**Electric parallel gripper for robot cells**

**Who needs it and why**
- An operator of machine-tending robots that runs and repairs its own cells. It wants long jaw travel for mixed workpieces, without compressed air.
- We expect to make 600 a year.

**What it must do**
- Two jaws move in step, 42.5 mm each, at 75 mm/s in free travel.
- Gripping force up to 600 N, as the sum of both jaws, built up at standstill on the workpiece.
- Workpiece up to 3 kg. It must stay held when the motor supply is cut.
- Full force with the gripping point 65 mm above the finger faces.
- Each jaw also takes 400 N, push or pull, along the approach direction.

**What it must fit**
- Robot wrist to ISO 9409-1-50-4-M6; the wrist is 90 mm across. The gripper must come off with a straight key while its wrist interface stays on the robot.
- Existing fingers: four M5 in one row at 16 mm pitch, with 8 mm centring sleeves.
- 24 V DC: 2.5 A for the motor, 0.5 A for the logic, by one M12 T-coded plug.
- PROFIBUS DP in and out, by M12 B-coded connectors.

**Limits**
- 150 x 100 x 160 mm (along jaw travel, across, along the approach), with connectors and wrist interface.
- 2.8 kg with wrist interface.
- 5 to 55 °C, IP46.

**Service**
- Bus address and termination can be set without opening the gripper.
- The complete drive can be exchanged in the operator's workshop with hand tools.
- Wearing bearings are catalogue parts.

**Price**
- Purchase price about €3,500. At this volume, tooling must earn its place.

## Design

**What the brief comes down to**

Each jaw grips with 300 N. At a friction of 0.1, two faces hold 2 x 0.1 x 300 = 60 N, twice the weight of 3 kg. The hard case is the tilting moment of the fingers. Free travel and full force never coincide, which matters with only 60 W for the motor.

**1. Two rails side by side**

Two 48 mm carriages on one rail, even in the full 150 mm, leave 54 mm, or 27 mm a jaw. So each jaw gets its own rail, and the jaws pass each other. A 58 mm jaw with 42.5 mm of travel and 0.5 mm of overrun at each end needs 101.5 mm, which fits a 112 mm body.

The rails are bought miniature rails of size 12 with long carriages, 51 mm apart. That leaves 24 mm between the 27 mm carriages for the drive. The price is that fingers must reach sideways to the common middle, over a cover 2 mm above the finger faces.

**2. One pinion between two racks**

I weigh a screw with left- and right-hand threads. Driven directly at 4,860 rpm it needs a lead of 0.93 mm for 75 mm/s. A plain 10 mm screw then has about 23 % efficiency at 0.1 friction, and 600 N take 0.39 N m, three times what a 40 mm motor gives. Racks on both sides of one pinion synchronise the jaws with one part.

The pinion has 18 teeth of module 1, so its pitch radius is 9 mm:
- Torque: 600 N x 9 mm = 5.4 N m.
- Speed: 75 / 9 = 8.3 rad/s, or 80 rpm.

The racks are cut into the jaws, of 42CrMo4, so no joint lies between the teeth and the finger's threads.

**3. Three spur stages beside the pinion**

The motor gives 0.128 N m at 4,860 rpm. Stages of 64:17, 64:17 and 68:17 give 56.7:1:
- Motor speed: 79.6 x 56.7 = about 4,510 rpm.
- Motor torque at 85 % efficiency: 5.4 / (56.7 x 0.85) = 0.112 N m.

Two stages would need 7.5:1 each. A 128-tooth wheel of module 0.7 is 91 mm over its teeth, and with 4 mm walls it all but fills even the 100 mm limit. An in-line gearhead would cover the end of the pinion shaft. I want that end free: the whole stroke turns the pinion 271°, so one magnet there gives absolute jaw position.

Gears and shafts are 16MnCr5, hobbed, case-hardened and ground.

**4. Bearings where the teeth push**

With both jaws loaded alike, the rack forces on the pinion cancel except for torque. The worst driven load is one jaw carrying alone the drive's short peak of 750 N, at 3.5 A of motor current. The teeth overhang the needle bearing, which takes 750 / cos 20° x 49.5 / 35.8 = 1.1 kN, plus a share of the gear force. One jaw running into something rigid at full speed is worse for an instant: an estimated 2.4 kN at the rack, so 2.4 / cos 20° x 49.5 / 35.8 = 3.5 kN, again plus a share of the gear force. The needle bearing's static rating is 6.4 kN. A 6900 ball bearing holds the foot, and 695 bearings carry the intermediate shafts. All are catalogue parts.

**5. Holding without power**

A spring-applied brake of 0.32 N m sits on the motor's back. Without friction, 600 N at the jaws return 5.4 / 56.7 = 0.095 N m. The brake closes in 20 ms; capacitors keep the grip for an estimated 35 ms. An outside safety relay can cut the motor supply while the logic stays live.

**6. A drive that leaves as one unit**

The gears run in grease in a closed aluminium case. Motor, brake and encoder board hang below it, and the lid's neck passes through the housing roof. Four M3 screws from the jaw side hold it; the jaws uncover each screw at one end of their stroke. The operator swaps the unit and repairs it on the bench.

**7. A milled housing**

The housing is 6061, nickel plated. A casting would still need the rail seats, neck bore and sealing faces machined, so it would add a tool and save few set-ups. At 600 a year and this price I mill from block. Rail screws come from inside. A centre rib carries the stops: the racks' ends meet its end blocks 0.5 mm beyond the controlled stroke. An estimated 0.28 J in the moving drive, against 750 N, stops in 0.37 mm.

**8. Connectors, settings and heat at one end**

One plate carries the three M12 connectors and both main boards. A window gives access to address switches, DIP switch, bus termination and USB. The power board presses a 3 mm pad to 2.3 mm against the gear case, which takes its heat.

Four keyed harnesses run to motor phases, motor sensors, brake and encoder. A clip holds the motor and brake leads. Loops let the plate come 50 mm out, so the plugs are worked outside. No cable follows the jaws.

**9. Keeping water out**

There are O-rings at the base and round the neck, a lip seal on the pinion shaft, a gasket under the connector plate, rings under the connectors and self-sealing screws through the roof. The guides stay outside the sealed room.

**10. A two-piece wrist adapter**

A flange and a plate, both milled aluminium, stay on the robot. The gripper's four M5 screws lie on a 96 mm circle, so a straight key passes the 90 mm wrist.

**Making**

- Milled: housing, base plate, connector plate, gear case and lid, adapter pieces, jaws. The jaws' racks are then cut and induction hardened.
- Turned and hobbed: shafts, wheels, motor pinion. Turned only: the brass magnet holder.
- Laser-cut and bent: the centre cover, of 1.5 mm steel.
- Moulded: the PC-ABS service bezel, whose many small openings justify the one mould.
- Cut from sheet: gasket, thermal pad, name plates.
- Etched and populated: the three FR4 circuit boards.
- Bought: rails with carriages, motor, brake, bearings, seals, connectors, switches, fasteners.

**Assembly**

1. Lay the rails against their outer shoulders and screw them from inside.
2. Build shafts and wheels onto the gear lid, neck down. Close the case with the motor on it; add brake and encoder; run the unit on the bench.
3. Insert the drive onto its dowel and screw it from the jaw side.
4. Mesh both jaws at equal distances from the middle. Fit jaw screws and cover.
5. Build connectors and boards onto their plate, plug in the harnesses and close it on its gasket.
6. Close the base, then calibrate force against current.
7. Dowel and screw the adapter's two pieces together. Put them on the robot by four M6, then the gripper by four M5.

For a drive exchange, take off the centre cover, then the jaws: the cover overlaps their racks, and the closed brake would hold them over the drive screws. Open the base and connector plate, unplug, slide the carriages aside and undo the four screws. With the new drive, repeat steps 3 to 6.

**Check against the brief**

- Travel 42.5 mm a jaw: met; the stops are 99.5 mm apart and leave the 56 mm rack 43.5 mm.
- 75 mm/s: met, at 4,510 of 4,860 rpm.
- 600 N: to be tested; it needs 0.112 of 0.128 N m if the gears reach 85 %.
- 3 kg: to be tested with the grip; 600 N at 0.1 friction allow about 10 m/s² upward. Holding through a supply cut: to be tested.
- Full force at 65 mm: to be tested. The rack pushes 3.9 mm below the finger face, so the carriage takes 300 N x 68.9 mm = 20.7 N m. Gripping in the middle, 9 mm beside the rack's pitch line, adds 2.7 N m in yaw. I estimate a static safety below 2 at 20 N m about one axis. Longer fingers need less force, and 20 N m about all three axes at once would overload the carriage.
- 400 N a jaw: met in line with the rail; the guide is rated 3.72 kN, and each of four M3 screws takes 100 N. At the middle between the jaws it adds 400 N x 25.5 mm = 10.2 N m of roll: to be tested, above all together with full grip. Before release, the moments of both cases must be added up against the guide maker's ratings; if they exceed them, the guide must grow.
- Wrist, finger pattern: met, with four M6 on a 50 mm circle and a 31.48 mm pilot, and four M5 at 16 mm with 8 mm seats. Whether the existing fingers reach 25.5 mm sideways over the cover isn't shown: I need their drawings, and they must be remade if they don't.
- Straight key: met, but a 4 mm key passes the 90 mm wrist by only 0.7 mm.
- Supply: to be tested. Full force at full speed would take 53 W at the shaft, leaving little of the 60 W for losses.
- PROFIBUS: to be tested. The processor runs the protocol, to 3 Mbit/s only. DP allows 12; if the operator's bus runs faster than 3, which I have yet to ask, the control board needs a protocol chip.
- Size: met, 131 x 90.2 x 145.5 mm of 150 x 100 x 160 mm, with the 3 mm pilot that enters the wrist.
- Mass: to be weighed. My budget is 2.21 kg; the pieces add up to an estimated 2.5 kg, over budget but inside 2.8 kg.
- 5 to 55 °C: to be tested, with the winding stalled at 55 °C.
- IP46: missed as drawn. The service window is open. It has two M2.5 threads for a cover, which is still to be added.
- Settings from outside: met through the open window; the cover that IP46 needs would have to come off first. Whether that counts as opening the gripper is for the operator to say.
- Drive exchange: met with hand tools, but the calibration afterwards also needs a force gauge. It stays open whether the workshop has one.
- Catalogue bearings: met.
- Price: not costed. Milling without casting tools, bought guides and spur gears serve it, but €3,500 isn't shown until all pieces and the bezel's mould are priced at 600 a year.

One more trade-off: each rack has 0.14 mm of tooth play, so the jaws rattle slightly when unloaded.

design.py (build123d, millimetres) builds the pieces and their assembly, and ends with product, the parts list, where each made piece names the folder of its shop programs. Its other words: bodies: what moves as one, the first standing still; joins: how the copies of a body hold; joints: a tree, each at 0 in the pose drawn; flexible: thin and springy; stops: copies that meet at the end of a range; couples: gears, screws, belts and cables; cables: drawn only; order: each copy with the way it comes from, and how far; show: about six seconds of the product at work; stands: false if it is held, hung or bolted down; mounted: what a wall, door or bench holds; part_of: the larger machine; yearly: how many are made in a year; spec: the ratings, loads, sizes and flows of such a product; aside: pushed off its place meanwhile; drives: what moves each axis; tools: tool points with their payload; tolerances: datums, sizes and fits that matter, by piece. Part 1 of 3:

FILE: design.py
"""Servo-electric two-finger parallel gripper, 42.5 mm a jaw, 600 N, with its wrist adapter."""

import math

from build123d import *


# The gripper's own frame: X is the jaws' travel, Y the width, Z runs from the mounting face to the jaws.
LENGTH, WIDTH, HEIGHT = 112, 90, 108
CORNER = 2.5  # chamfer of the four edges along Z
BASE_T = 6
DECK = 87  # the housing's jaw face
SIDE_CHAMFER, END_CHAMFER = 5.5, 1.5
LEAD = 0.3  # lead-in of seats and spigots
DOWEL_FIT = 0.02  # a dowel is pressed by this much into one piece, and slips by as much into the other
SEAM = 0.3  # broken edges between base and housing
PITCH = {2.5: 0.45, 3: 0.5, 4: 0.7, 5: 0.8, 6: 1}
CLEAR = {2.5: 2.9, 3: 3.4, 4: 4.5, 5: 5.5, 6: 6.6}
SINK = {2.5: 5.6, 3: 6.7}  # heads of ISO 10642

# Housing
WALL, FRONT_WALL, ROOF = 4, 11, 80
FRONT_R, BACK_R = 12, 20  # the cavity's corners
CORD, CORD_OUT, CORD_GROOVE, CORD_DEPTH = 1.5, 2, 2, 1.15  # O-ring round the cavity
BASE_SCREWS = [(x, y) for x in (-49.5, 50.5) for y in (-39.5, 39.5)]  # M4
BASE_THREAD = 9.5
FLUTE_W, FLUTE_DEPTH, FLUTE_START = 3, 0.8, -42
FLUTE_Z = [47.5 + 6 * k for k in (-1, 0, 1)]
LABEL_Z, LABEL_L, LABEL_W, LABEL_DEPTH, LABEL_T = 68.7, 64, 16, 0.6, 0.5
EARTH_AT, EARTH_THREAD = (-50.5, 21.3), 4.5  # X and Z of the M3 for the earth lug
EARTH_LABEL_AT, EARTH_LABEL_D = (-44, 13.2), 10
RIB_L, RIB_W, RIB_TOP = 106.6, 20, 98
WEB_W, WEB_R = 12.6, 1.6
STOP_TOP = 105  # the rib's end blocks, which stop the racks
RIB_GAP = 24  # the rib parts for the gearbox's neck and the pinion

# Centre cover
COVER_L, COVER_W, COVER_T, COVER_R, COVER_GAP = 110, 20, 1.5, 0.8, 0.5
WEB_TOP, COVER_DROP = HEIGHT - COVER_T, HEIGHT - DECK - COVER_GAP
COVER_SCREWS, COVER_THREAD = [(-44, 0), (44, 0)], 7.5
COVER_HOLE, COVER_RELIEF = 4.5, 0.5  # the countersunk heads reach through the sheet into the rib

# Guides: miniature profile rails of size 12, tapped from below, with long carriages
RAIL_Y, RAIL_SEAT, RAIL_W, RAIL_H, RAIL_PLAY = 25.5, 85, 12, 8, 0.2  # a rail lies against its outer shoulder; the play is on the inner side
RAIL_WAIST, RAIL_TRACK = 9.6, (4.2, 5.4, 6.6)
RAIL_HOLES = [25 * (k - 1.5) for k in range(4)]
RAIL_THREAD, RAIL_HEAD_D, RAIL_HEAD_DEPTH = 5, 7.5, 1.5  # M4
RAIL_SCREWS = [(x, side * RAIL_Y) for side in (1, -1) for x in RAIL_HOLES]
CARRIAGE_L, CARRIAGE_W, CARRIAGE_H, CARRIAGE_GAP = 41, 27, 13, 3
CARRIAGE_PATTERN, CARRIAGE_THREAD, END_CAP_T = 20, 3.5, 3.5
CARRIAGE_HOLES = [(a * CARRIAGE_PATTERN / 2, b * CARRIAGE_PATTERN / 2) for a in (-1, 1) for b in (-1, 1)]

# Jaws, about the middle of the carriage's top; +Y points away from the pinion
STROKE, OPENED = 42.5, 10
JAW_SEAT = RAIL_SEAT + CARRIAGE_H
JAW_L, JAW_T, JAW_OUT, JAW_IN, JAW_CHAMFER = 58, 8, 15.5, -14, 0.6
LIP_H, LIP_IN = 3, CARRIAGE_W / 2
RACK_Z, RACK_GAPS = (1, 7.3), 17
RACK_BACKLASH = 0.1  # with the pinion's, it leaves 0.19 of centre distance for the fits of neck, rail and jaw
RACK_L, RACK_END_R = 56, 2.5  # the rack ends short of the jaw, which leaves metal in the stops
JAW_HEAD_D, JAW_HEAD_DEPTH = 6.2, 3
FINGER_HOLES = [(16 * (k - 1.5), 0) for k in range(4)]  # M5
SLEEVE_D, SLEEVE_BORE, SLEEVE_SEAT = 8, 5.3, 2.5  # centring sleeves of 8 in H7 seats
OVERRUN = 0.5  # from the controller's limit to the hard stop; the drive stops from full speed in 0.4
STOP_X = RACK_L / 2 + STROKE / 2 + OVERRUN

# Gear train as (module, teeth): 64/17 x 64/17 x 68/17 = 56.7 to 1
PRESSURE, BACKLASH = 20, 0.04
RACK_PINION = (1, 18)
OUTPUT_WHEEL, SECOND_PINION = (0.7, 68), (0.7, 17)
WHEEL, SMALL_PINION = (0.5, 64), (0.5, 17)
PITCH_R = RACK_PINION[0] * RACK_PINION[1] / 2
RACK_LINE = PITCH_R - RAIL_Y
RACK_TIP = RACK_LINE - RACK_PINION[0]
SECOND_WAY, FIRST_WAY, MOTOR_WAY = -25, 78, 143  # from each shaft to the next


def step(start, distance, angle):
    return (start[0] + distance * math.cos(math.radians(angle)), start[1] + distance * math.sin(math.radians(angle)))


def centres(a, b):
    return a[0] * (a[1] + b[1]) / 2


def tip_d(gear):
    return gear[0] * (gear[1] + 2)


def root_d(gear):
    return gear[0] * (gear[1] - 2.5)


OUTPUT_AT = (0, 0)
SECOND_AT = step(OUTPUT_AT, centres(OUTPUT_WHEEL, SECOND_PINION), SECOND_WAY)
FIRST_AT = step(SECOND_AT, centres(WHEEL, SMALL_PINION), FIRST_WAY)
MOTOR_AT = step(FIRST_AT, centres(WHEEL, SMALL_PINION), MOTOR_WAY)

# Ball bearings with seals as (bore, inner ring, outside, width), the needle bearing HK1210 and the lip seal
B695, B6900 = (5, 7.6, 13, 4), (10, 13.9, 22, 6)
NEEDLE_BEARING_BORE = 12  # shaft diameter, inside the needles
NEEDLE_BEARING_OD = 16  # outside diameter, once pressed in
NEEDLE_BEARING_L = 10  # width
NEEDLE_BEARING_NEEDLE = 1.5  # needle diameter
NEEDLE_BEARING_N = 22  # needles
NEEDLE_BEARING_WALL = 0.5  # cup wall
NEEDLE_Z, NEEDLE_PRESS = 83.5, 0.025  # R6 in aluminium. Its static rating is 6.4 kN; it takes 1.3 kN when one jaw alone bears the peak force
# Each ball bearing has one tight ring, and the gear case opens by hand: the lid's bearings are tight in their seats and
# slide on their journals; the case's are tight on their journals and slide in H7 seats.
JOURNAL_PRESS, SEAT_PRESS, JOURNAL_SLIP = 0.004, 0.01, 0.004  # the middles of k5, M6 and h5
FOOT_PRESS = 0.01  # m5, since this ring also keeps the output wheel on; the bearing has C3 clearance for it
END_PLAY, RELIEF, RELIEF_STEP = 0.2, 0.5, 2  # a seat's floor is relieved, so that only the outer ring bears
SEAL_T, SEAL_TOP = 3, 97

# The gearbox is a unit: a case that bears motor, brake and encoder, and a lid whose neck bears the pinion shaft.
CASE_Z, FLOOR_T, CASE_GAP, RIM_T, ROOM_R = 48.5, 6, 0.7, 2.5, 5.2
FLOOR_TOP = CASE_Z + FLOOR_T
HEAT_WALL_X, CASE_NOSE, CASE_SHOULDER = -31, 22, -15  # the wall that takes the power stage's heat, its half width, and X where the case has its full width
STEP_X, STEP_H, STEP_T = -16, 6, 3  # the nose's floor is raised over the power board's capacitors
LID_Z, LID_T, LUG_D = 74, 2.5, 8
LID_TOP = LID_Z + LID_T
LUGS = [(x, y) for x in (-11, 34) for y in (-35.5, 35.5)]  # M3 from the jaw side; a jaw uncovers each screw at one end of its stroke
LUG_THREAD, LUG_HEAD_D, LUG_HEAD_DEPTH = 7.5, 6, 3.2
LID_SCREWS, LID_DOWELS = [(-26.5, 19), (46.5, -24)], [(-26.5, -19), (46.5, 24)]
DOWEL_D, LID_DOWEL_L, LID_DOWEL_HOLE = 3, 12, 6.5  # they enter the case before bearings and teeth do
CLOCK_AT, CLOCK_L, CLOCK_HOLE, CLOCK_PLAY = (-25, 0), 8, 4.5, 0.2  # the dowel in the roof that clocks the gearbox
NECK_D, NECK_PLAY, NECK_TOP, COLLAR_D, SEAT_BOSS_D = 22, 0.02, 97.5, 28, 17
NECK_RECESS = (24.4, 2)  # for the O-ring round the neck
CLIP_AT, CLIP_BORE, CLIP_T, CLIP_W, CLIP_REACH = (38, -12), 6.4, 1.2, 8, 9  # the leads' P-clip

# Shafts and wheels, at their heights in the gripper
WHEEL_T, WHEEL_BORE, WHEEL_PRESS, LAY_NECK_D = 5, 6, 0.02, 6.5
SHOULDER_R, WHEEL_LEAD = 0.5, 0.6
FIRST_WHEEL_Z, SECOND_WHEEL_Z = 55, 60.5
FIRST_TEETH = (FIRST_WHEEL_Z + WHEEL_T, 66)
SECOND_TEETH = (SECOND_WHEEL_Z + WHEEL_T, LID_Z - 0.5)
SMALL_KEY, MAIN_KEY = (2, 4.8, 1.2, 1), (4, 14, 2.5, 1.8)  # DIN 6885: width, length, depth in the shaft and in the hub
FOOT_Z, OUTPUT_TOP, OUTPUT_WHEEL_T = 49.7, 73.2, 7
FOOT_TOP = FOOT_Z + B6900[3]
JOURNAL_END = FOOT_Z - LEAD  # below this the pinion shaft is as slim as the magnet holder, so that its end play takes it past the motor's rim
HUB_D, HUB_BORE, HUB_SLIP, HUB_NOSE_D, HUB_NOSE = 18, 10.5, 0.01, 13.4, 0.5  # the output wheel slides on by hand, and the foot bearing keeps it there
HUB_L = OUTPUT_TOP - FOOT_TOP
MAIN_KEY_Z = FOOT_TOP + HUB_L / 2
OUTPUT_HOLES, WHEEL_HOLES = (15.5, 10, 6), (10, 6, 6)  # lightening holes: circle's radius, diameter and number
WASHER = (12.2, 20, 0.5)  # between the output wheel and the lid
RACK_TEETH = (98.5, 105.8)
STEM_D, STEM_L, HOLDER_D, HOLDER_L = 4, 4, 7.8, 3.3
MAGNET_D, MAGNET_T, MAGNET_PLAY = 6, 2.5, 0.05
MOTOR_HUB_D, MOTOR_HUB_Z, MOTOR_TEETH, CROSS_PIN_Z, CROSS_PIN = 7, 50.5, (54.8, 60.2), 52.6, (1.5, 8)

# Motor, and the brake on its back
MOTOR_D, MOTOR_L, MOTOR_PILOT, MOTOR_PCD, MOTOR_THREAD, MOTOR_SHAFT = 40, 30, (12, 1.5), 22, 4.5, 4
MOTOR_SCREW_WAYS = [37 + 120 * k for k in range(3)]
MOTOR_SCREWS = [step(MOTOR_AT, MOTOR_PCD / 2, way) for way in MOTOR_SCREW_WAYS]
ROTOR_D, ROTOR_L, AIR_GAP, MOTOR_REAR, MOTOR_FLAT = 20, 14, 0.4, 39, 0.5
OUTLET_WAY, OUTLET_DOWN, OUTLET = 300, 8, (2, 9, 5)  # the grommet of the motor's leads
BRAKE_Z = CASE_Z - MOTOR_L
BRAKE_D, BRAKE_L, BRAKE_PCD, BRAKE_THREAD, BRAKE_HEAD = 39, 14, 33, 5.5, (4.7, 2.6)
BRAKE_SCREWS = [step((0, 0), BRAKE_PCD / 2, 90 + 120 * k) for k in range(3)]

# Base plate
PILOT_H, PILOT_W, PILOT_PLAY, BASE_FLOOR, TRAY_R = 2, 1.5, 0.1, 3.5, 2.6
BOSS_D, BOSS_TOP, MOUNT_THREAD = 10, 14, 10.3
BASE_HEAD_D, BASE_HEAD_DEPTH = 7.6, 4.1
MOUNTS = [(x, y) for x in (-39, 39) for y in (-28, 28)]  # M5 on a circle of 96, where a straight key passes a robot's wrist of 90
SLEEVES = [MOUNTS[0], MOUNTS[3]]

# The connector end, seen from outside: U is the gripper's Z, V its Y, and 0 the plate's face.
PLATE_U, PLATE_L, PLATE_W, PLATE_R, PLATE_T, PLATE_GAP = 47.75, 72, 79, 5, 2.5, 0.25
GASKET_T, GASKET_SQUEEZE, LAND_D, LAND_PLAY = 1, 0.2, 4.6, 0.4  # the plate seats on a land round each screw, which sets the squeeze
RECESS = PLATE_T + GASKET_T - GASKET_SQUEEZE
PLATE_PATTERN, PLATE_THREAD = (63.5, 70), 5.5
PLATE_SCREWS = [(PLATE_U + a * PLATE_PATTERN[0] / 2, b * PLATE_PATTERN[1] / 2) for a in (-1, 0, 1) for b in (-1, 0, 1) if a or b]
OPENING_L, OPENING_W, OPENING_R, OPENING_DEPTH, OPENING_LUG, OPENING_LOBE = 54.5, 72, 3, 14, 4.6, 10
PORT_SPACING, BUS_OUT = 36.5, (27.5, -16)
BUS_IN, POWER_IN = (BUS_OUT[0], BUS_OUT[1] + PORT_SPACING), (BUS_OUT[0] + PORT_SPACING, BUS_OUT[1])
PORTS, NUT_TURNS = [BUS_IN, BUS_OUT, POWER_IN], [-3, -18, -11]
WINDOW_AT, WINDOW_L, WINDOW_W, WINDOW_R, WINDOW_CHAMFER = (55.5, 11.3), 31, 31.5, 3.5, 0.4
WAIST_IN, WAIST_R = 0.8, 30  # the window narrows beside the threads for its cover
WINDOW_THREADS = [(WINDOW_AT[0] + side * 18, WINDOW_AT[1]) for side in (-1, 1)]
POST_D, POST_H, POST_THREAD = 5.5, 5, 5.2
POSTS = [(PLATE_U + a * 23.5, b * 32) for a in (-1, 1) for b in (-1, 1)]

# M12 x 1 connectors to IEC 61076-2, rear mounted, soldered into the control board
PORT_THREAD, PORT_FLAT, PORT_PLAY, PORT_FLANGE, PORT_COLLAR, PORT_FOOT = 15, 6.7, 0.1, (18, 2.5), 9.5, 13
M12, PLUG_L, PLUG_NOSE, SOCKET_D, SOCKET_L, MATING_DEPTH = 12, 21.5, (10.5, 2), 13.6, 16.5, 9
INSERT_D, INSERT_COLLAR, PIN_D, PIN_TAIL, PIN_HOLE = 8.3, (11.6, 2), 1, 3, 1.3
RING_CORD, RING_DEPTH = 1, 0.8
# Seen from outside, the coding lies between pins 1 and 2; a plug counts counter-clockwise, and a socket, its mirror image, clockwise.
BUS_CODING, POWER_CODING = 135, 90
PLUG_PINS, SOCKET_PINS = ([step((0, 0), 2.5, BUS_CODING + hand * (90 * k - 45)) for k in range(4)] + [(0, 0)] for hand in (1, -1))
POWER_PINS = [step((0, 0), 2.7, POWER_CODING + 90 * k - 45) for k in range(4)]
NUT_AF, NUT_T, NUT_D = 18, 4, 20.2

# Service window: places, and the bezel's openings as (place, U, V)
BEZEL_DOWN, BEZEL_T, BEZEL_RIM, BEZEL_PLAY, DRAFT = 1.5, 2.5, 1.2, 0.15, 1
BEZEL_FOOT_D = 2
BEZEL_FEET = [(WINDOW_AT[0] + a * 13.5, WINDOW_AT[1] + b * 14.2) for a in (-1, 1) for b in (-1, 1)]
LAMPS, LAMP_D = [(43.1 + 3.8 * k, 22.9) for k in range(6)], 1.5
ROTARIES, DIP_AT, SLIDE_AT, MICRO_AT, MINI_AT = [(45.2, 17), (45.2, 4.9)], (57, 14.2), (56.6, 3.4), (65.3, 17.2), (64.9, 6)
DIP_WAYS, DIP_PITCH = 5, 2.54
ROTARY_OPENING, OPENING_CHAMFER, BEZEL_R = (7, 6.4), 1.6, 0.4  # the rotary switches' openings have their upper corners chamfered
BEZEL_OPENINGS = [(DIP_AT, 6, 13.2), (SLIDE_AT, 9.8, 4.4), (MICRO_AT, 3.7, 8.8), (MINI_AT, 4.7, 8.5)]

# Boards
BOARD_T, BOARD_L, BOARD_W, BOARD_R, BOARD_HOLE, BOARD_NOTCH = 1.6, 53.7, 71, 3, 2.7, (16, 5.6)
SPACER_L, ENCODER_SPACER_L, SPACER_AF, SPACER_STUD = 12, 6, 5, 6
CONTROL_FACE = -PLATE_T - POST_H
POWER_FACE = CONTROL_FACE - BOARD_T - SPACER_L
POWER_BACK = POWER_FACE - BOARD_T
HEADER_AT, HEADER_ROWS, HEADER_PITCH = (37.4, -11.5), 14, 2.54
PAD_U, PAD_L, PAD_W, PAD_T = 64.2, 19, 32, 3  # very soft gap filler: 20 N press it by a quarter, and hardly bow the board
ENCODER_L, ENCODER_W, ENCODER_ASIDE, ENCODER_WAY, ENCODER_SPAN = 37, 14, 3, 142, 29  # it lies aside, clear of the motor
ENCODER_Z = CASE_Z - ENCODER_SPACER_L - BOARD_T
ENCODER_HOLES = [(side * ENCODER_SPAN / 2, 0) for side in (-1, 1)]
ENCODER_POSTS = [step(OUTPUT_AT, x, ENCODER_WAY) for x, _ in ENCODER_HOLES]
# Wire-to-board sockets: place, and (length, width, height, height with the plug)
PHASE_AT, PHASE_SIZE = (45, 21), (11.8, 8.5, 9, 16.5)
SENSOR_AT, SENSOR_SIZE = (26, 17), (17.9, 4.5, 6, 8)
BRAKE_AT, BRAKE_SIZE = (26, 1), (5.9, 4.5, 6, 8)
ANGLE_AT, ANGLE_SIZE = (26, -13), (11.9, 4.5, 6, 8)
PHASE_PINS, PHASE_HOLE = [(PHASE_AT[0], PHASE_AT[1] + 3.96 * k) for k in (-1, 0, 1)], 1.7
MINI_LEGS, MINI_HOLE = [(MINI_AT[0], MINI_AT[1] + 3.65 * k) for k in (-1, 1)], 2
ENCODER_AT, ENCODER_SIZE = (0, 3.5), (7, 2.9, 4.3, 6.3)

# Wrist adapter. Plate and flange go on the robot as one, by four M6 through the plate's access holes; the gripper follows, screwed at the plate's corners.
ADAPTER_L, ADAPTER_W, ADAPTER_T, ADAPTER_CORNER = 90, 70, 12.5, 5
FLANGE_W, FLANGE_T, FLANGE_TOP, FLANGE_TIP = 58, 22, 40, 11
M5_HEAD_D, M5_HEAD_DEPTH = 9, 5.5
FLANGE_SCREWS, FLANGE_THREAD = [(-36, 0), (36, 0)], 10.3  # M5 from the gripper's side
FLANGE_DOWELS, FLANGE_DOWEL_D, FLANGE_DOWEL_L, FLANGE_DOWEL_HOLE = [(-25, 0), (25, 0)], 4, 10, 5.5
PRY_W, PRY_L, PRY_DEPTH = 10, 4, 1
NOTCH_Z, NOTCH_W, NOTCH_L, NOTCH_DEPTH, NOTCH_HOLE = 3.7, 3.5, 6.5, 1.5, (2.5, 3)
# ISO 9409-1-50-4-M6 on the robot's side
WRIST_PCD, WRIST_PILOT, WRIST_PIN, WRIST_BORE, WRIST_HEAD = 50, (31.48, 3), (6, 7), 24, (11, 14)
WRIST_HOLES = [step((0, 0), WRIST_PCD / 2, 45 + 90 * k) for k in range(4)]

UP = (Align.CENTER, Align.CENTER, Align.MIN)
DOWN = (Align.CENTER, Align.CENTER, Align.MAX)
END_FACE = Plane((-LENGTH / 2, 0, 0), x_dir=(0, 0, 1), z_dir=(-1, 0, 0))
NOTCH_FACE = Plane((-ADAPTER_L / 2, 0, NOTCH_Z), x_dir=(0, 1, 0), z_dir=(-1, 0, 0))


# Features that are cut from the current locations along their -Z
def from_above(z, points):
    return Locations(*[Location((x, y, z)) for x, y in points])


def from_below(z, points):
    return Locations(*[Location((x, y, z), (180, 0, 0)) for x, y in points])


def hole(d, depth, lead=0.0):
    Cylinder(d / 2, depth, align=DOWN, mode=Mode.SUBTRACT)
    if lead:
        Cone(d / 2, d / 2 + lead, lead, align=DOWN, mode=Mode.SUBTRACT)


def tapped(size, depth):
    hole(size, depth)
    hole(size - PITCH[size], depth + 1.5 * PITCH[size])


def countersunk(size, depth):
    hole(CLEAR[size], depth, (SINK[size] - CLEAR[size]) / 2)


def counterbored(size, depth, head_d, head_depth):
    hole(CLEAR[size], depth)
    hole(head_d, head_depth)


def bearing_seat(bearing, play, relief, press=0.0):
    hole(bearing[2] - press, bearing[3] + play, LEAD)
    hole(bearing[2] - RELIEF_STEP, bearing[3] + play + relief)


def turned(profile):
    """Adds a body of revolution about Z from (radius, z) points; a third number rounds that corner."""
    with BuildSketch(Plane.XZ) as section:
        Polygon(*[point[:2] for point in profile], align=None)
        for r, z, radius in (point for point in profile if len(point) == 3):
            fillet(section.vertices().sort_by_distance((r, z, 0))[0], radius)
    with BuildPart() as body:
        revolve(Plane.XZ * section.sketch_local, Axis.Z)
    add(body.part)


# Outlines
def octagon(length, width, along, across):
    x, y = length / 2, width / 2
    with BuildSketch() as outline:
        Polygon((x, across - y), (x, y - across), (x - along, y), (along - x, y), (-x, y - across), (-x, across - y), (along - x, -y), (x - along, -y), align=None)
    return outline.sketch


def body_outline():
    return octagon(LENGTH, WIDTH, CORNER, CORNER)


def cavity_outline(grow=0.0):
    front, back, y = FRONT_WALL - LENGTH / 2 - grow, LENGTH / 2 - WALL + grow, WIDTH / 2 - WALL + grow
    with BuildSketch() as outline:
        Polygon((front, -y), (back, -y), (back, y), (front, y), align=None)
        fillet(outline.vertices().group_by(Axis.X)[0], FRONT_R + grow)
        fillet(outline.vertices().group_by(Axis.X)[-1], BACK_R + grow)
    return outline.sketch


def rounded(at, length, width, radius):
    with BuildSketch() as outline:
        with Locations(at):
            RectangleRounded(length, width, radius)
    return outline.sketch


def slot(a, b, width):
    with BuildSketch() as outline:
        SlotCenterPoint(((a[0] + b[0]) / 2, (a[1] + b[1]) / 2), b, width)
    return outline.sketch


def plate_outline(grow=0.0):
    return rounded((PLATE_U, 0), PLATE_L + 2 * grow, PLATE_W + 2 * grow, PLATE_R + grow)


def opening_outline():
    """The way in for the boards: lugs stand in for the two middle screws, lobes clear the bus connectors."""
    with BuildSketch() as outline:
        with Locations((PLATE_U, 0)):
            Rectangle(OPENING_L, OPENING_W)
        with Locations(BUS_IN, BUS_OUT):
            Circle(OPENING_LOBE)
        with Locations(*[p for p in PLATE_SCREWS if p[0] == PLATE_U]):
            Circle(OPENING_LUG, mode=Mode.SUBTRACT)
        fillet(outline.vertices().filter_by(lambda v: abs(abs(v.Y) - OPENING_W / 2) < 0.01), OPENING_R)
    return outline.sketch


def window_outline(grow=0.0):
    with BuildSketch() as outline:
        with Locations(WINDOW_AT):
            RectangleRounded(WINDOW_L + 2 * grow, WINDOW_W + 2 * grow, WINDOW_R + grow)
            with GridLocations(WINDOW_L + 2 * (WAIST_R - WAIST_IN), 1, 2, 1):
                Circle(WAIST_R - grow, mode=Mode.SUBTRACT)
    return outline.sketch


def bezel_openings():
    with BuildSketch() as rotary:
        Rectangle(*ROTARY_OPENING)
        chamfer(rotary.vertices().group_by(Axis.Y)[-1], OPENING_CHAMFER)
        fillet(rotary.vertices(), BEZEL_R)
    return [*(Pos(*at) * rotary.sketch for at in ROTARIES), *(rounded(*opening, BEZEL_R) for opening in BEZEL_OPENINGS)]


def port_outline(grow=0.0):
    """A connector's thread, with the flat that keeps it from turning."""
    with BuildSketch() as outline:
        Circle(PORT_THREAD / 2 + grow)
        with Locations((0, PORT_FLAT + grow)):
            Rectangle(2 * PORT_THREAD, 2 * PORT_THREAD, align=(Align.CENTER, Align.MAX), mode=Mode.INTERSECT)
    return outline.sketch


def rib_outline():
    with BuildSketch() as outline:
        Rectangle(RIB_L, RIB_W)
        Rectangle(RIB_GAP, RIB_W, mode=Mode.SUBTRACT)
    return outline.sketch


def web_outline():
    """The top of the centre rib: the racks run beside the web, from one end block to the other."""
    with BuildSketch() as outline:
        Rectangle(RIB_L, RIB_W)
        with GridLocations(1, WEB_W + RIB_W, 1, 2):
            RectangleRounded(2 * STOP_X, RIB_W, WEB_R, mode=Mode.SUBTRACT)
    return outline.sketch


def discs(places, d):
    with BuildSketch() as outline:
        with Locations(*places):
            Circle(d / 2)
    return outline.sketch


def pocket(shape, radius):
    """What a cutter of this radius reaches of an outline."""
    return offset(offset(shape, -radius), radius)


def tray_outline():
    return pocket(cavity_outline(-PILOT_PLAY - PILOT_W) - discs(MOUNTS, BOSS_D), TRAY_R)


def case_outline():
    back, y = LENGTH / 2 - WALL - CASE_GAP, WIDTH / 2 - WALL - CASE_GAP
    with BuildSketch() as outline:
        Polygon((HEAT_WALL_X, -CASE_NOSE), (CASE_SHOULDER, -y), (back, -y), (back, y), (CASE_SHOULDER, y), (HEAT_WALL_X, CASE_NOSE), align=None)
        fillet(outline.vertices().filter_by_position(Axis.X, HEAT_WALL_X - 1, 0), LUG_D / 2)
        fillet(outline.vertices().group_by(Axis.X)[-1], BACK_R - CASE_GAP)
    return outline.sketch


def room_outline(start=HEAT_WALL_X):
    """The gears' room from this X on: inside the rim, with lugs for screws and dowels."""
    behind = Pos(start, 0) * Rectangle(LENGTH, WIDTH, align=(Align.MAX, Align.CENTER))
    return pocket(offset(case_outline(), -RIM_T) - discs(LUGS + LID_SCREWS + LID_DOWELS, LUG_D) - behind, ROOM_R)


def pads_outline():
    """What bears on the housing's roof; the heads of the rail screws lie between."""
    return discs([*LUGS, *LID_DOWELS, CLOCK_AT], LUG_D) + discs([OUTPUT_AT], COLLAR_D) + slot(FIRST_AT, SECOND_AT, SEAT_BOSS_D)


def board_outline():
    with BuildSketch() as outline:
        with Locations((PLATE_U, 0)):
            RectangleRounded(BOARD_L, BOARD_W, BOARD_R)
            with GridLocations(1, BOARD_W, 1, 2):
                RectangleRounded(BOARD_NOTCH[0], 2 * BOARD_NOTCH[1], 2, mode=Mode.SUBTRACT)
    return outline.sketch


def encoder_outline():
    return rounded((0, ENCODER_ASIDE), ENCODER_L, ENCODER_W, BOARD_R)


def adapter_outline():
    return octagon(ADAPTER_L, ADAPTER_W, ADAPTER_CORNER, ADAPTER_CORNER)


def flange_outline():
    return octagon(ADAPTER_L, FLANGE_W, (ADAPTER_L - FLANGE_TOP) / 2, (FLANGE_W - FLANGE_TIP) / 2)


def jaw_outline():
    """The jaw's face, with its two outer corners chamfered."""
    with BuildSketch() as outline:
        with Locations((0, JAW_IN)):
            Rectangle(JAW_L, JAW_OUT - JAW_IN, align=(Align.CENTER, Align.MIN))
        chamfer(outline.vertices().group_by(Axis.Y)[-1], JAW_CHAMFER)
    return outline.sketch


def rack_end(side):
    """The line along which a round of RACK_END_R takes the rack's end back; it runs out at the jaw's corner."""
    x = RACK_L / 2 + RACK_END_R
    return [(side * x, RACK_TIP - 2 * RACK_END_R), (side * x, JAW_IN - math.sqrt(RACK_END_R ** 2 - (x - JAW_L / 2) ** 2))]


def gear_outline(gear):
    """Involute teeth, the first on +X."""
    module, teeth = gear
    pitch = module * teeth / 2
    base, root, tip = pitch * math.cos(math.radians(PRESSURE)), root_d(gear) / 2, tip_d(gear) / 2
    involute = lambda r: math.sqrt((r / base) ** 2 - 1) - math.acos(base / r)
    half = lambda r: math.degrees((math.pi * module / 2 - BACKLASH) / (2 * pitch) + involute(pitch) - involute(max(r, base)))
    start = max(root, base)
    at = lambda r, side: step((0, 0), r, side * half(r))
    with BuildSketch() as tooth:
        with BuildLine():
            for side in (-1, 1):
                ThreePointArc(at(start, side), at((start + tip) / 2, side), at(tip, side))
            Line(at(tip, -1), at(tip, 1))
            Polyline(at(start, -1), step((0, 0), root - module, -half(start)), step((0, 0), root - module, half(start)), at(start, 1))
        make_face()
    with BuildSketch() as outline:
        Circle(root - 0.001)
        with PolarLocations(0, teeth):
            add(tooth.sketch)
    return outline.sketch


def keyway_outline(bore, key):
    with BuildSketch() as outline:
        Rectangle(bore / 2 + key[3], key[0], align=(Align.MIN, Align.CENTER))
    return outline.sketch


def key_seat(d, key, z):
    """The floor of a shaft's keyway; its normal points outward along +X."""
    return Plane((d / 2 - key[2], 0, z), x_dir=(0, 0, 1), z_dir=(1, 0, 0))


def long_side(side):
    """A long side of the housing; its x runs along the travel, and its y along -side x Z."""
    return Plane((0, side * WIDTH / 2, 0), x_dir=(1, 0, 0), z_dir=(0, side, 0))


def label_outline(at=(0, 0), grow=0.0):
    with BuildSketch() as outline:
        with Locations(at):
            SlotOverall(LABEL_L + 2 * grow, LABEL_W + 2 * grow)
    return outline.sketch


# Made pieces
def make_housing():
    with BuildPart() as housing:
        with BuildSketch(Plane.XY.offset(BASE_T)):
            Rectangle(LENGTH, WIDTH)
        extrude(amount=DECK - BASE_T)
        chamfer(housing.edges().group_by(Axis.Z)[-1].filter_by(Axis.X), SIDE_CHAMFER)
        extrude(Plane.XZ * octagon(LENGTH, 2 * DECK, END_CHAMFER, END_CHAMFER), WIDTH, both=True, mode=Mode.INTERSECT)
        extrude(body_outline(), DECK, mode=Mode.INTERSECT)
        chamfer(housing.edges().group_by(Axis.Z)[0], SEAM)
        # Centre rib with the racks' stops, and the rail seats with their shoulders on the outer side
        with Locations((0, 0, DECK)):
            Box(RIB_L, RIB_W, RIB_TOP - DECK, align=UP)
        extrude(Plane.XY.offset(RIB_TOP) * web_outline(), STOP_TOP - RIB_TOP)
        with Locations((0, 0, STOP_TOP)):
            Box(2 * STOP_X - 2 * WEB_R, WEB_W, WEB_TOP - STOP_TOP, align=UP)
        with Locations((0, 0, DECK)):
            Box(RIB_GAP, RIB_W, WEB_TOP - DECK, align=UP, mode=Mode.SUBTRACT)
        with from_above(WEB_TOP, COVER_SCREWS):
            tapped(3, COVER_THREAD)
            hole(3, COVER_RELIEF, COVER_RELIEF)
        with from_above(RAIL_SEAT, [(0, side * (RAIL_Y - RAIL_PLAY / 2)) for side in (1, -1)]):
            Box(LENGTH, RAIL_W + RAIL_PLAY, DECK - RAIL_SEAT, align=UP, mode=Mode.SUBTRACT)
        # Cavity, O-ring groove, and the gearbox's seat in the roof
        extrude(cavity_outline(), ROOF, mode=Mode.SUBTRACT)
        extrude(cavity_outline(CORD_OUT + CORD_GROOVE / 2).cut(cavity_outline(CORD_OUT - CORD_GROOVE / 2)), BASE_T + CORD_DEPTH, mode=Mode.SUBTRACT)
        with from_below(BASE_T, BASE_SCREWS):
            tapped(4, BASE_THREAD)
        with from_below(ROOF, [OUTPUT_AT]):
            hole(NECK_D, DECK - ROOF)
            hole(*NECK_RECESS, LEAD)
        with from_below(ROOF, [CLOCK_AT]):
            hole(DOWEL_D - DOWEL_FIT, CLOCK_HOLE, LEAD)
        with from_below(ROOF, RAIL_SCREWS):
            counterbored(4, RAIL_SEAT - ROOF, RAIL_HEAD_D, RAIL_HEAD_DEPTH)
        with from_above(DECK, LUGS):
            counterbored(3, DECK - ROOF, LUG_HEAD_D, LUG_HEAD_DEPTH)
        # Connector end
        extrude(END_FACE * plate_outline(PLATE_GAP), -RECESS, mode=Mode.SUBTRACT)
        extrude(END_FACE * opening_outline(), -OPENING_DEPTH, mode=Mode.SUBTRACT)
        with Locations(END_FACE), from_above(-RECESS, PLATE_SCREWS):
            tapped(2.5, PLATE_THREAD)
        # Flutes and name plate recess on both long sides
        for side in (1, -1):
            for z in FLUTE_Z:
                extrude(long_side(side) * slot((FLUTE_START, -side * z), (LENGTH / 2, -side * z), FLUTE_W), -FLUTE_DEPTH, mode=Mode.SUBTRACT)
            extrude(long_side(side) * label_outline((0, -side * LABEL_Z)), -LABEL_DEPTH, mode=Mode.SUBTRACT)
        with Locations(long_side(1)), Locations((EARTH_AT[0], -EARTH_AT[1])):
            tapped(3, EARTH_THREAD)
            hole(3, LEAD, LEAD)
    return housing.part


def make_base_plate():
    tray = tray_outline()
    with BuildPart() as base:
        extrude(body_outline(), BASE_T)
        chamfer(base.edges().group_by(Axis.Z)[0] + base.edges().group_by(Axis.Z)[-1], SEAM)
        extrude(Plane.XY.offset(BASE_T) * cavity_outline(-PILOT_PLAY), PILOT_H)
        chamfer(base.edges().group_by(Axis.Z)[-1], LEAD)
        extrude(Plane.XY.offset(BASE_FLOOR) * tray, BOSS_TOP, dir=(0, 0, 1), mode=Mode.SUBTRACT)
        with from_above(BASE_FLOOR, MOUNTS):
            Cylinder(BOSS_D / 2, BOSS_TOP - BASE_FLOOR, align=UP)
        with from_below(0, MOUNTS):
            tapped(5, MOUNT_THREAD)
        with from_below(0, SLEEVES):
            hole(SLEEVE_D, SLEEVE_SEAT, LEAD)
        with from_below(0, BASE_SCREWS):
            counterbored(4, BASE_T, BASE_HEAD_D, BASE_HEAD_DEPTH)
    return base.part


def make_jaw():  # tempered; the rack's teeth are induction hardened, and greased
    module = RACK_PINION[0]
    half = lambda depth: math.pi * module / 4 + RACK_BACKLASH / 2 - depth * math.tan(math.radians(PRESSURE))
    ends = [slot(*rack_end(side), 2 * RACK_END_R) for side in (-1, 1)]
    with BuildPart() as jaw:
        extrude(Plane.XY.offset(-LIP_H) * jaw_outline(), LIP_H + JAW_T)
        chamfer(jaw.edges().group_by(Axis.Z)[-1].filter_by(lambda e: e.center().Y > JAW_IN + 1), JAW_CHAMFER)
        with Locations((0, LIP_IN, 0)):  # the lip lies against the carriage's reference side
            Box(JAW_L, 2 * CARRIAGE_W, LIP_H, align=(Align.CENTER, Align.MAX, Align.MAX), mode=Mode.SUBTRACT)
        with BuildSketch(Plane.XY.offset(RACK_Z[0])):
            with Locations((0, RACK_TIP)):
                Rectangle(JAW_L, JAW_IN - RACK_TIP, align=(Align.CENTER, Align.MIN))
            add(ends, mode=Mode.SUBTRACT)
            with Locations((0, RACK_LINE)), GridLocations(math.pi * module, 1, RACK_GAPS, 1):
                Polygon(*[(side * half(d), d) for side, d in ((-1, -module), (1, -module), (1, 1.25 * module), (-1, 1.25 * module))], align=None, mode=Mode.SUBTRACT)
        extrude(amount=RACK_Z[1] - RACK_Z[0])
        with from_above(JAW_T, CARRIAGE_HOLES):
            counterbored(3, JAW_T, JAW_HEAD_D, JAW_HEAD_DEPTH)
        with from_above(JAW_T, FINGER_HOLES):  # M5 with seats for centring sleeves of 8
            hole(5, JAW_T)
            hole(SLEEVE_D, SLEEVE_SEAT, LEAD)
    return jaw.part


def make_centre_cover():
    with BuildPart() as cover:
        with BuildSketch(Plane.XZ) as section:
            Rectangle(COVER_L, COVER_DROP, align=(Align.CENTER, Align.MAX))
            fillet(section.vertices().group_by(Axis.Y)[-1], COVER_R + COVER_T)
            with Locations((0, -COVER_T)):
                RectangleRounded(COVER_L - 2 * COVER_T, 2 * COVER_DROP, COVER_R, align=(Align.CENTER, Align.MAX), mode=Mode.SUBTRACT)
        extrude(amount=COVER_W / 2, both=True)
        with from_above(0, COVER_SCREWS):
            hole(COVER_HOLE, COVER_T, (SINK[3] - COVER_HOLE) / 2)
    return cover.part


def make_gear_case():  # it holds the gears' grease away from brake and boards
    room, deep_room = room_outline(), room_outline(STEP_X + RIM_T)
    with BuildPart() as case:
        extrude(Plane.XY.offset(CASE_Z) * case_outline(), LID_Z - CASE_Z)
        with Locations((STEP_X, 0, CASE_Z)):
            Box(LENGTH, WIDTH, STEP_H, align=(Align.MAX, Align.CENTER, Align.MIN), mode=Mode.SUBTRACT)
        extrude(Plane.XY.offset(CASE_Z + STEP_H + STEP_T) * room, LID_Z, dir=(0, 0, 1), mode=Mode.SUBTRACT)
        extrude(Plane.XY.offset(FLOOR_TOP) * deep_room, LID_Z, dir=(0, 0, 1), mode=Mode.SUBTRACT)
        with from_above(LID_Z, LUGS + LID_SCREWS):
            tapped(3, LUG_THREAD)
        with from_above(LID_Z, LID_DOWELS):
            hole(DOWEL_D + DOWEL_FIT, LID_DOWEL_HOLE, LEAD)
        with from_above(FLOOR_TOP, [OUTPUT_AT]):
            bearing_seat(B6900, FLOOR_TOP - FOOT_TOP + END_PLAY, FLOOR_T)
        with from_above(FLOOR_TOP, [FIRST_AT, SECOND_AT]):
            bearing_seat(B695, END_PLAY, RELIEF)
        with from_below(CASE_Z, [MOTOR_AT]):
            hole(MOTOR_PILOT[0], FLOOR_T, LEAD)
        with from_above(FLOOR_TOP, MOTOR_SCREWS):
            countersunk(3, FLOOR_T)
        with from_above(FLOOR_TOP, ENCODER_POSTS):
            hole(2.5, FLOOR_T)
        with from_above(FLOOR_TOP, [CLIP_AT]):
            hole(3, FLOOR_T)
    return case.part


def make_gear_lid():
    pads = pads_outline()
    with BuildPart() as lid:
        extrude(Plane.XY.offset(LID_Z) * case_outline(), LID_T)
        extrude(Plane.XY.offset(LID_TOP) * pads, ROOF - LID_TOP, dir=(0, 0, 1))
        with from_above(ROOF, [OUTPUT_AT]):
            Cylinder((NECK_D - NECK_PLAY) / 2, NECK_TOP - ROOF, align=UP)
        chamfer(lid.edges().group_by(Axis.Z)[-1], WHEEL_LEAD)
        with from_above(NECK_TOP, [OUTPUT_AT]):  # needle bearing and seal go in from above
            hole(NEEDLE_BEARING_OD - NEEDLE_PRESS, NECK_TOP - LID_Z, LEAD)
        with from_below(LID_Z, [FIRST_AT, SECOND_AT]):
            bearing_seat(B695, 0, ROOF - LID_Z, SEAT_PRESS)
        with from_below(LID_Z, LID_DOWELS):
            hole(DOWEL_D - DOWEL_FIT, ROOF - LID_Z, LEAD)
        with from_above(ROOF, LUGS + LID_SCREWS):
            hole(CLEAR[3], ROOF - LID_Z)
        with from_above(ROOF, [CLOCK_AT]):
            hole(DOWEL_D + CLOCK_PLAY, CLOCK_HOLE, LEAD)
    return lid.part


def pinion_shaft_profile(blank):
    """(radius, z) from the magnet's end to the teeth's, which stand on a blank of this diameter. Each seat is larger than the one before."""
    journal, seat, track = (B6900[0] + FOOT_PRESS) / 2, (HUB_BORE - HUB_SLIP) / 2, (NEEDLE_BEARING_BORE - JOURNAL_SLIP) / 2
    return [(HOLDER_D / 2, CASE_Z), (HOLDER_D / 2, JOURNAL_END, SHOULDER_R), (journal - LEAD, JOURNAL_END),
            (journal, FOOT_Z), (journal, FOOT_TOP + 0.2), (seat, FOOT_TOP + 1), (seat, OUTPUT_TOP),
            (track - 0.2, OUTPUT_TOP), (track, OUTPUT_TOP + 0.8), (track, RACK_TEETH[0], SHOULDER_R), *[(blank / 2, z) for z in RACK_TEETH]]


def make_pinion_shaft():
    with BuildPart() as shaft:
        turned([(0, CASE_Z), *pinion_shaft_profile(root_d(RACK_PINION) - 0.1), (0, RACK_TEETH[1])])
        extrude(Plane.XY.offset(RACK_TEETH[0]) * gear_outline(RACK_PINION), RACK_TEETH[1] - RACK_TEETH[0])
        with BuildSketch(key_seat(HUB_BORE, MAIN_KEY, MAIN_KEY_Z)):
            SlotOverall(MAIN_KEY[1], MAIN_KEY[0])
        extrude(amount=MAIN_KEY[0], mode=Mode.SUBTRACT)
        with from_below(CASE_Z, [(0, 0)]):
            hole(STEM_D, STEM_L + 1)
    return shaft.part


def lay_shaft_profiles(teeth, blank):
    """(radius, z) of an intermediate shaft from each end up to the blank of its teeth; below the wheel's seat it is eased."""
    journal, seat, head = (B695[0] + JOURNAL_PRESS) / 2, (WHEEL_BORE + WHEEL_PRESS) / 2, (B695[0] - JOURNAL_SLIP) / 2
    low, high, wheel = FLOOR_TOP - B695[3], LID_Z + B695[3], teeth[0] - WHEEL_T
    return ([(journal - LEAD, low), (journal, low + LEAD), (journal, FLOOR_TOP), (seat - 0.1, FLOOR_TOP), (seat - 0.1, wheel - 0.4), (seat, wheel), (seat, teeth[0], SHOULDER_R), (blank / 2, teeth[0])],
            [(head - LEAD, high), (head, high - LEAD), (head, LID_Z), (LAY_NECK_D / 2, LID_Z), (LAY_NECK_D / 2, teeth[1]), (blank / 2, teeth[1])])


def lay_shaft(gear, teeth):
    lower, upper = lay_shaft_profiles(teeth, root_d(gear) - 0.1)
    with BuildPart() as shaft:
        turned([(0, lower[0][1]), *lower, *upper[::-1], (0, upper[0][1])])
        extrude(Plane.XY.offset(teeth[0]) * gear_outline(gear), teeth[1] - teeth[0])
        with BuildSketch(key_seat(WHEEL_BORE, SMALL_KEY, teeth[0] - WHEEL_T / 2)):
            SlotOverall(SMALL_KEY[1], SMALL_KEY[0])
        extrude(amount=SMALL_KEY[0], mode=Mode.SUBTRACT)
    return shaft.part


def make_first_shaft():
    return lay_shaft(SMALL_PINION, FIRST_TEETH)


def make_second_shaft():
    return lay_shaft(SECOND_PINION, SECOND_TEETH)


def lightening(holes):
    return [step((0, 0), holes[0], 30 + 360 * k / holes[2]) for k in range(holes[2])]


def make_intermediate_wheel():
    with BuildPart() as wheel:
        extrude(gear_outline(WHEEL), WHEEL_T)
        with from_above(WHEEL_T, [(0, 0)]):
            hole(WHEEL_BORE, WHEEL_T, WHEEL_LEAD)
        with from_below(0, [(0, 0)]):
            hole(WHEEL_BORE, WHEEL_LEAD, WHEEL_LEAD)
        extrude(keyway_outline(WHEEL_BORE, SMALL_KEY), WHEEL_T, mode=Mode.SUBTRACT)
        with from_above(WHEEL_T, lightening(WHEEL_HOLES)):
            hole(WHEEL_HOLES[1], WHEEL_T)
    return wheel.part


def output_wheel_profile(blank):
    """(radius, z) from the nose, which bears on the foot bearing's inner ring alone."""
    nose, hub = HUB_NOSE_D / 2, HUB_D / 2
    return [(nose, HUB_L), (nose, HUB_L - HUB_NOSE), (hub, HUB_L - HUB_NOSE), (hub, OUTPUT_WHEEL_T, SHOULDER_R), (blank / 2, OUTPUT_WHEEL_T), (blank / 2, 0)]


def make_output_wheel():
    with BuildPart() as wheel:
        turned([(0, HUB_L), *output_wheel_profile(root_d(OUTPUT_WHEEL) - 0.1), (0, 0)])
        extrude(gear_outline(OUTPUT_WHEEL), OUTPUT_WHEEL_T)
        with from_above(HUB_L, [(0, 0)]):
            hole(HUB_BORE, HUB_L, LEAD)
        extrude(keyway_outline(HUB_BORE, MAIN_KEY), HUB_L, mode=Mode.SUBTRACT)
        with from_above(OUTPUT_WHEEL_T, lightening(OUTPUT_HOLES)):
            hole(OUTPUT_HOLES[1], OUTPUT_WHEEL_T)
    return wheel.part


def make_motor_pinion():
    with BuildPart() as pinion:
        with Locations((0, 0, MOTOR_HUB_Z)):
            Cylinder(MOTOR_HUB_D / 2, MOTOR_TEETH[0] - MOTOR_HUB_Z, align=UP)
        extrude(Plane.XY.offset(MOTOR_TEETH[0]) * gear_outline(SMALL_PINION), MOTOR_TEETH[1] - MOTOR_TEETH[0])
        with from_below(MOTOR_HUB_Z, [(0, 0)]):
            hole(MOTOR_SHAFT, MOTOR_TEETH[1] - MOTOR_HUB_Z, LEAD)
        with Locations((0, 0, CROSS_PIN_Z)):
            Cylinder(CROSS_PIN[0] / 2, 2 * MOTOR_HUB_D, rotation=(0, 90, 0), mode=Mode.SUBTRACT)
    return pinion.part


def holder_profile():
    stem = (STEM_D - 0.06) / 2
    return [(stem - LEAD, STEM_L), (stem, STEM_L - LEAD), (stem, 0), (HOLDER_D / 2, 0), (HOLDER_D / 2, -HOLDER_L)]


def make_magnet_holder():  # brass keeps the magnet's field out of the steel shaft
    with BuildPart() as holder:
        turned([(0, STEM_L), *holder_profile(), (0, -HOLDER_L)])
        with from_below(-HOLDER_L, [(0, 0)]):
            hole(MAGNET_D + MAGNET_PLAY, MAGNET_T)
    return holder.part


def make_connector_plate():
    with BuildPart() as plate:
        extrude(plate_outline(), -PLATE_T)
        extrude(window_outline(), -PLATE_T, mode=Mode.SUBTRACT)
        chamfer(plate.faces().sort_by(Axis.Z)[-1].inner_wires()[0].edges(), WINDOW_CHAMFER)
        for at in PORTS:
            extrude(Pos(*at) * port_outline(PORT_PLAY), -PLATE_T, mode=Mode.SUBTRACT)
        with from_above(-PLATE_T, PLATE_SCREWS):
            Cylinder(LAND_D / 2, RECESS - PLATE_T, align=DOWN)
        with from_above(0, PLATE_SCREWS):
            countersunk(2.5, RECESS)
        with from_above(0, WINDOW_THREADS):
            hole(2.5, PLATE_T)
        with from_above(-PLATE_T, POSTS):
            Cylinder(POST_D / 2, POST_H, align=DOWN)
        with from_below(CONTROL_FACE, POSTS):
            tapped(2.5, POST_THREAD)
    return plate.part


def make_plate_gasket():
    with BuildPart() as gasket:
        extrude(plate_outline(PLATE_GAP), GASKET_T)
        extrude(opening_outline(), GASKET_T, mode=Mode.SUBTRACT)
        with from_above(GASKET_T, PLATE_SCREWS):
            hole(LAND_D + LAND_PLAY, GASKET_T)
    return gasket.part

def make_service_bezel():
    back = -BEZEL_DOWN - BEZEL_T
    with BuildPart() as bezel:
        extrude(Plane.XY.offset(back) * rounded(WINDOW_AT, WINDOW_L + 2 * BEZEL_RIM, WINDOW_W + 2 * BEZEL_RIM, WINDOW_R), -PLATE_T - back, taper=DRAFT)
        extrude(Plane.XY.offset(-PLATE_T) * window_outline(-BEZEL_PLAY), PLATE_T - BEZEL_DOWN)
        for opening in bezel_openings():
            extrude(Plane.XY.offset(back) * opening, BEZEL_T, mode=Mode.SUBTRACT)
        with from_above(-BEZEL_DOWN, LAMPS):
            hole(LAMP_D, BEZEL_T)
        with from_above(back, BEZEL_FEET):  # they stand on the control board
            Cone(BEZEL_FOOT_D / 2 - 0.1, BEZEL_FOOT_D / 2, back - CONTROL_FACE, align=DOWN)
    return bezel.part


def make_name_plate():
    with BuildPart() as plate:
        extrude(label_outline(grow=-0.15), LABEL_T)
    return plate.part


def make_thermal_pad():
    with BuildPart() as pad:
        extrude(rounded((0, 0), PAD_L, PAD_W, 2), PAD_T)
    return pad.part


def make_control_board():
    with BuildPart() as board:
        extrude(board_outline(), BOARD_T)
        with from_above(BOARD_T, POSTS):
            hole(BOARD_HOLE, BOARD_T)
        for at, pins in zip(PORTS, (PLUG_PINS, SOCKET_PINS, POWER_PINS)):
            with Locations(at), from_above(BOARD_T, pins):
                hole(PIN_HOLE, BOARD_T)
        with from_above(BOARD_T, MINI_LEGS):
            hole(MINI_HOLE, BOARD_T)
    return board.part


def make_power_board():
    with BuildPart() as board:
        extrude(board_outline(), BOARD_T)
        with from_above(BOARD_T, POSTS):
            hole(BOARD_HOLE, BOARD_T)
        with from_above(BOARD_T, PHASE_PINS):
            hole(PHASE_HOLE, BOARD_T)
    return board.part


def make_encoder_board():
    with BuildPart() as board:
        extrude(encoder_outline(), BOARD_T)
        with from_above(BOARD_T, ENCODER_HOLES):
            hole(BOARD_HOLE, BOARD_T)
    return board.part


def make_adapter_plate():
    with BuildPart() as plate:
        extrude(adapter_outline(), -ADAPTER_T)
        with from_below(-ADAPTER_T, MOUNTS):
            counterbored(5, ADAPTER_T, M5_HEAD_D, M5_HEAD_DEPTH)
        with from_above(0, SLEEVES):
            hole(SLEEVE_D, SLEEVE_SEAT, LEAD)
        with from_above(0, FLANGE_SCREWS):
            counterbored(5, ADAPTER_T, M5_HEAD_D, M5_HEAD_DEPTH)
        with from_above(0, WRIST_HOLES):  # access to the wrist screws
            hole(WRIST_HEAD[0], ADAPTER_T)
        with from_below(-ADAPTER_T, FLANGE_DOWELS):
            hole(FLANGE_DOWEL_D - DOWEL_FIT, FLANGE_DOWEL_HOLE, LEAD)
    return plate.part


def pry_outline(side):
    return rounded((side * ADAPTER_L / 2, 0), 2 * PRY_L, PRY_W, 3)


def make_wrist_flange():
    """Z = 0 is the face on the robot's wrist, ISO 9409-1-50-4-M6, for the robot's own four M6 x 16. The bore only lightens it."""
    with BuildPart() as flange:
        extrude(flange_outline(), FLANGE_T)
        Cylinder(WRIST_PILOT[0] / 2, WRIST_PILOT[1], align=DOWN)
        chamfer(flange.edges().group_by(Axis.Z)[0], LEAD)
        with from_above(FLANGE_T, [(0, 0)]):
            hole(WRIST_BORE, FLANGE_T + WRIST_PILOT[1])
        with from_above(FLANGE_T, WRIST_HOLES):
            counterbored(6, FLANGE_T, *WRIST_HEAD)
        with from_below(0, [(WRIST_PCD / 2, 0)]):
            hole(*WRIST_PIN, LEAD)
        with from_above(FLANGE_T, FLANGE_SCREWS):
            tapped(5, FLANGE_THREAD)
        with from_above(FLANGE_T, FLANGE_DOWELS):
            hole(FLANGE_DOWEL_D + DOWEL_FIT, FLANGE_DOWEL_HOLE, LEAD)
        for side in (-1, 1):
            extrude(Plane.XY.offset(FLANGE_T) * pry_outline(side), -PRY_DEPTH, mode=Mode.SUBTRACT)
        with BuildSketch(NOTCH_FACE):
            SlotOverall(NOTCH_L, NOTCH_W)
        extrude(amount=-NOTCH_DEPTH, mode=Mode.SUBTRACT)
        with Locations(NOTCH_FACE):
            hole(*NOTCH_HOLE)
    return flange.part


# Bought pieces
def socket_recess(size, depth):
    with BuildSketch() as key:
        RegularPolygon(size / 2, 6, major_radius=False)
    with BuildPart() as recess:
        extrude(key.sketch, -depth)
    add(recess.part, mode=Mode.SUBTRACT)


def make_cap_screw(size, length):  # ISO 4762
    head, key = {2.5: (4.5, 2), 3: (5.5, 2.5), 4: (7, 3), 5: (8.5, 4)}[size]
    tip, edge = 0.12 * size, 0.1 * size
    with BuildPart() as screw:
        turned([(0, -length), (size / 2 - tip, -length), (size / 2, tip - length), (size / 2, 0), (head / 2, 0), (head / 2, size - edge), (head / 2 - edge, size), (0, size)])
        with Locations((0, 0, size)):
            socket_recess(key, 0.55 * size)
    return screw.part


def make_countersunk_screw(size, length):  # ISO 10642
    head, tip = SINK[size] / 2, 0.1 * size
    with BuildPart() as screw:
        turned([(0, -length), (size / 2 - tip, -length), (size / 2, tip - length), (size / 2, size / 2 - head), (head, 0), (0, 0)])
        socket_recess({2.5: 1.5, 3: 2}[size], 0.44 * size)
    return screw.part


def make_dowel(d, length):  # ISO 2338
    with BuildPart() as dowel:
        Cylinder(d / 2, length, align=UP)
        chamfer(dowel.edges().filter_by(GeomType.CIRCLE), 0.1 * d)
    return dowel.part


def make_ring(bore, outside, width, edge=0.0):
    with BuildPart() as ring:
        Cylinder(outside / 2, width, align=UP)
        if edge:
            chamfer(ring.edges().filter_by(GeomType.CIRCLE), edge)
        Cylinder(bore / 2, width, align=UP, mode=Mode.SUBTRACT)
    return ring.part


def make_bearing(bearing):
    bore, inner, outside, width = bearing
    return make_ring(bore, inner, width), make_ring(inner + 0.1, outside, width, 0.3)


def make_needle_bearing_cup():
    with BuildPart() as cup:
        Cylinder(NEEDLE_BEARING_OD / 2, NEEDLE_BEARING_L)
        fillet(cup.edges().filter_by(GeomType.CIRCLE), 0.8 * NEEDLE_BEARING_WALL)  # drawn and rolled over
        Cylinder(NEEDLE_BEARING_OD / 2 - NEEDLE_BEARING_WALL, NEEDLE_BEARING_L - 2 * NEEDLE_BEARING_WALL, mode=Mode.SUBTRACT)
        Cylinder(NEEDLE_BEARING_BORE / 2 + 0.2 * NEEDLE_BEARING_NEEDLE, NEEDLE_BEARING_L, mode=Mode.SUBTRACT)  # the lips keep the cage in
    return Pos(0, 0, NEEDLE_BEARING_L / 2) * cup.part


def make_needle_bearing_needles():
    middle, room = (NEEDLE_BEARING_BORE + NEEDLE_BEARING_NEEDLE) / 2, NEEDLE_BEARING_L - 2 * NEEDLE_BEARING_WALL
    with BuildPart() as needles:
        Cylinder(middle + 0.25 * NEEDLE_BEARING_NEEDLE, room - 0.2)  # the cage
        Cylinder(middle - 0.2 * NEEDLE_BEARING_NEEDLE, room, mode=Mode.SUBTRACT)
        with PolarLocations(middle, NEEDLE_BEARING_N):
            Cylinder(NEEDLE_BEARING_NEEDLE / 2 - 0.01, room - 0.4 * NEEDLE_BEARING_NEEDLE - 0.6)
    return Pos(0, 0, NEEDLE_BEARING_L / 2) * needles.part


def make_shaft_seal():  # it is fitted with its lip toward the weather
    lip, rim = NEEDLE_BEARING_BORE / 2, NEEDLE_BEARING_OD / 2
    with BuildPart() as seal:
        turned([(rim - 0.6, 0), (rim, 0), (rim, SEAL_T), (lip + 0.4, SEAL_T), (lip - 0.1, 0.8), (lip + 0.3, 0.5), (lip + 0.9, SEAL_T - 0.8), (rim - 0.6, SEAL_T - 0.8)])
    return seal.part


def make_base_o_ring():
    path = cavity_outline(CORD_OUT).wire()
    with BuildPart() as ring:
        with BuildSketch(Plane(path @ 0, z_dir=path % 0)):
            Circle(CORD / 2)
        sweep(path=path)
    return ring.part


def make_key(width, length):  # DIN 6885 A
    with BuildPart() as key:
        with BuildSketch():
            SlotOverall(length, width)
        extrude(amount=width)
    return key.part


def make_cable_clip():
    """Z = 0 is the seat of its tab; the loop lies toward -X."""
    outside = CLIP_BORE / 2 + CLIP_T
    with BuildPart() as clip:
        with BuildSketch(Plane.XZ):
            with Locations((-CLIP_REACH, 0)):
                Rectangle(CLIP_REACH + CLIP_W / 2, 2 * CLIP_T, align=(Align.MIN, Align.MAX))
            with Locations((-CLIP_REACH, -outside)):
                Circle(outside)
                Circle(CLIP_BORE / 2, mode=Mode.SUBTRACT)
        extrude(amount=CLIP_W / 2, both=True)
        hole(CLEAR[3], 2 * CLIP_T)
    return clip.part


def make_spring_pin():  # ISO 8752
    d, length = CROSS_PIN
    with BuildPart() as pin:
        Cylinder(d / 2, length)
        Cylinder(d / 2 - 0.3, length, mode=Mode.SUBTRACT)
        with Locations((0, -d / 2)):
            Box(0.18, d, length, mode=Mode.SUBTRACT)
    return pin.part


def make_magnet():
    with BuildPart() as magnet:
        Cylinder(MAGNET_D / 2, MAGNET_T, align=UP)
        chamfer(magnet.edges().filter_by(GeomType.CIRCLE), 0.15)
    return magnet.part


def make_spacer(length):
    with BuildPart() as spacer:
        with BuildSketch():
            RegularPolygon(SPACER_AF / 2, 6, major_radius=False)
        extrude(amount=length)
        Cylinder(2.5 / 2, SPACER_STUD, align=DOWN)
        with Locations((0, 0, length)):
            hole(2.5, 5)
    return spacer.part


def rail_section(play=0.0):
    w, (low, middle, high) = RAIL_W / 2 + play, RAIL_TRACK
    side = [(w, 0), (w, low), (RAIL_WAIST / 2 + play, middle), (w, high), (w, RAIL_H - 0.4 + play), (w - 0.4, RAIL_H + play)]
    with BuildSketch(Plane.YZ) as section:
        Polygon(*side, *[(-y, z) for y, z in side[::-1]], align=None)
    return section.sketch


def make_rail():
    with BuildPart() as rail:
        extrude(rail_section(), LENGTH / 2, both=True)
        chamfer(rail.edges().filter_by(Axis.Y).group_by(Axis.Z)[-1], 0.3)
        with from_below(0, [(x, 0) for x in RAIL_HOLES]):
            hole(4, RAIL_THREAD)
    return rail.part
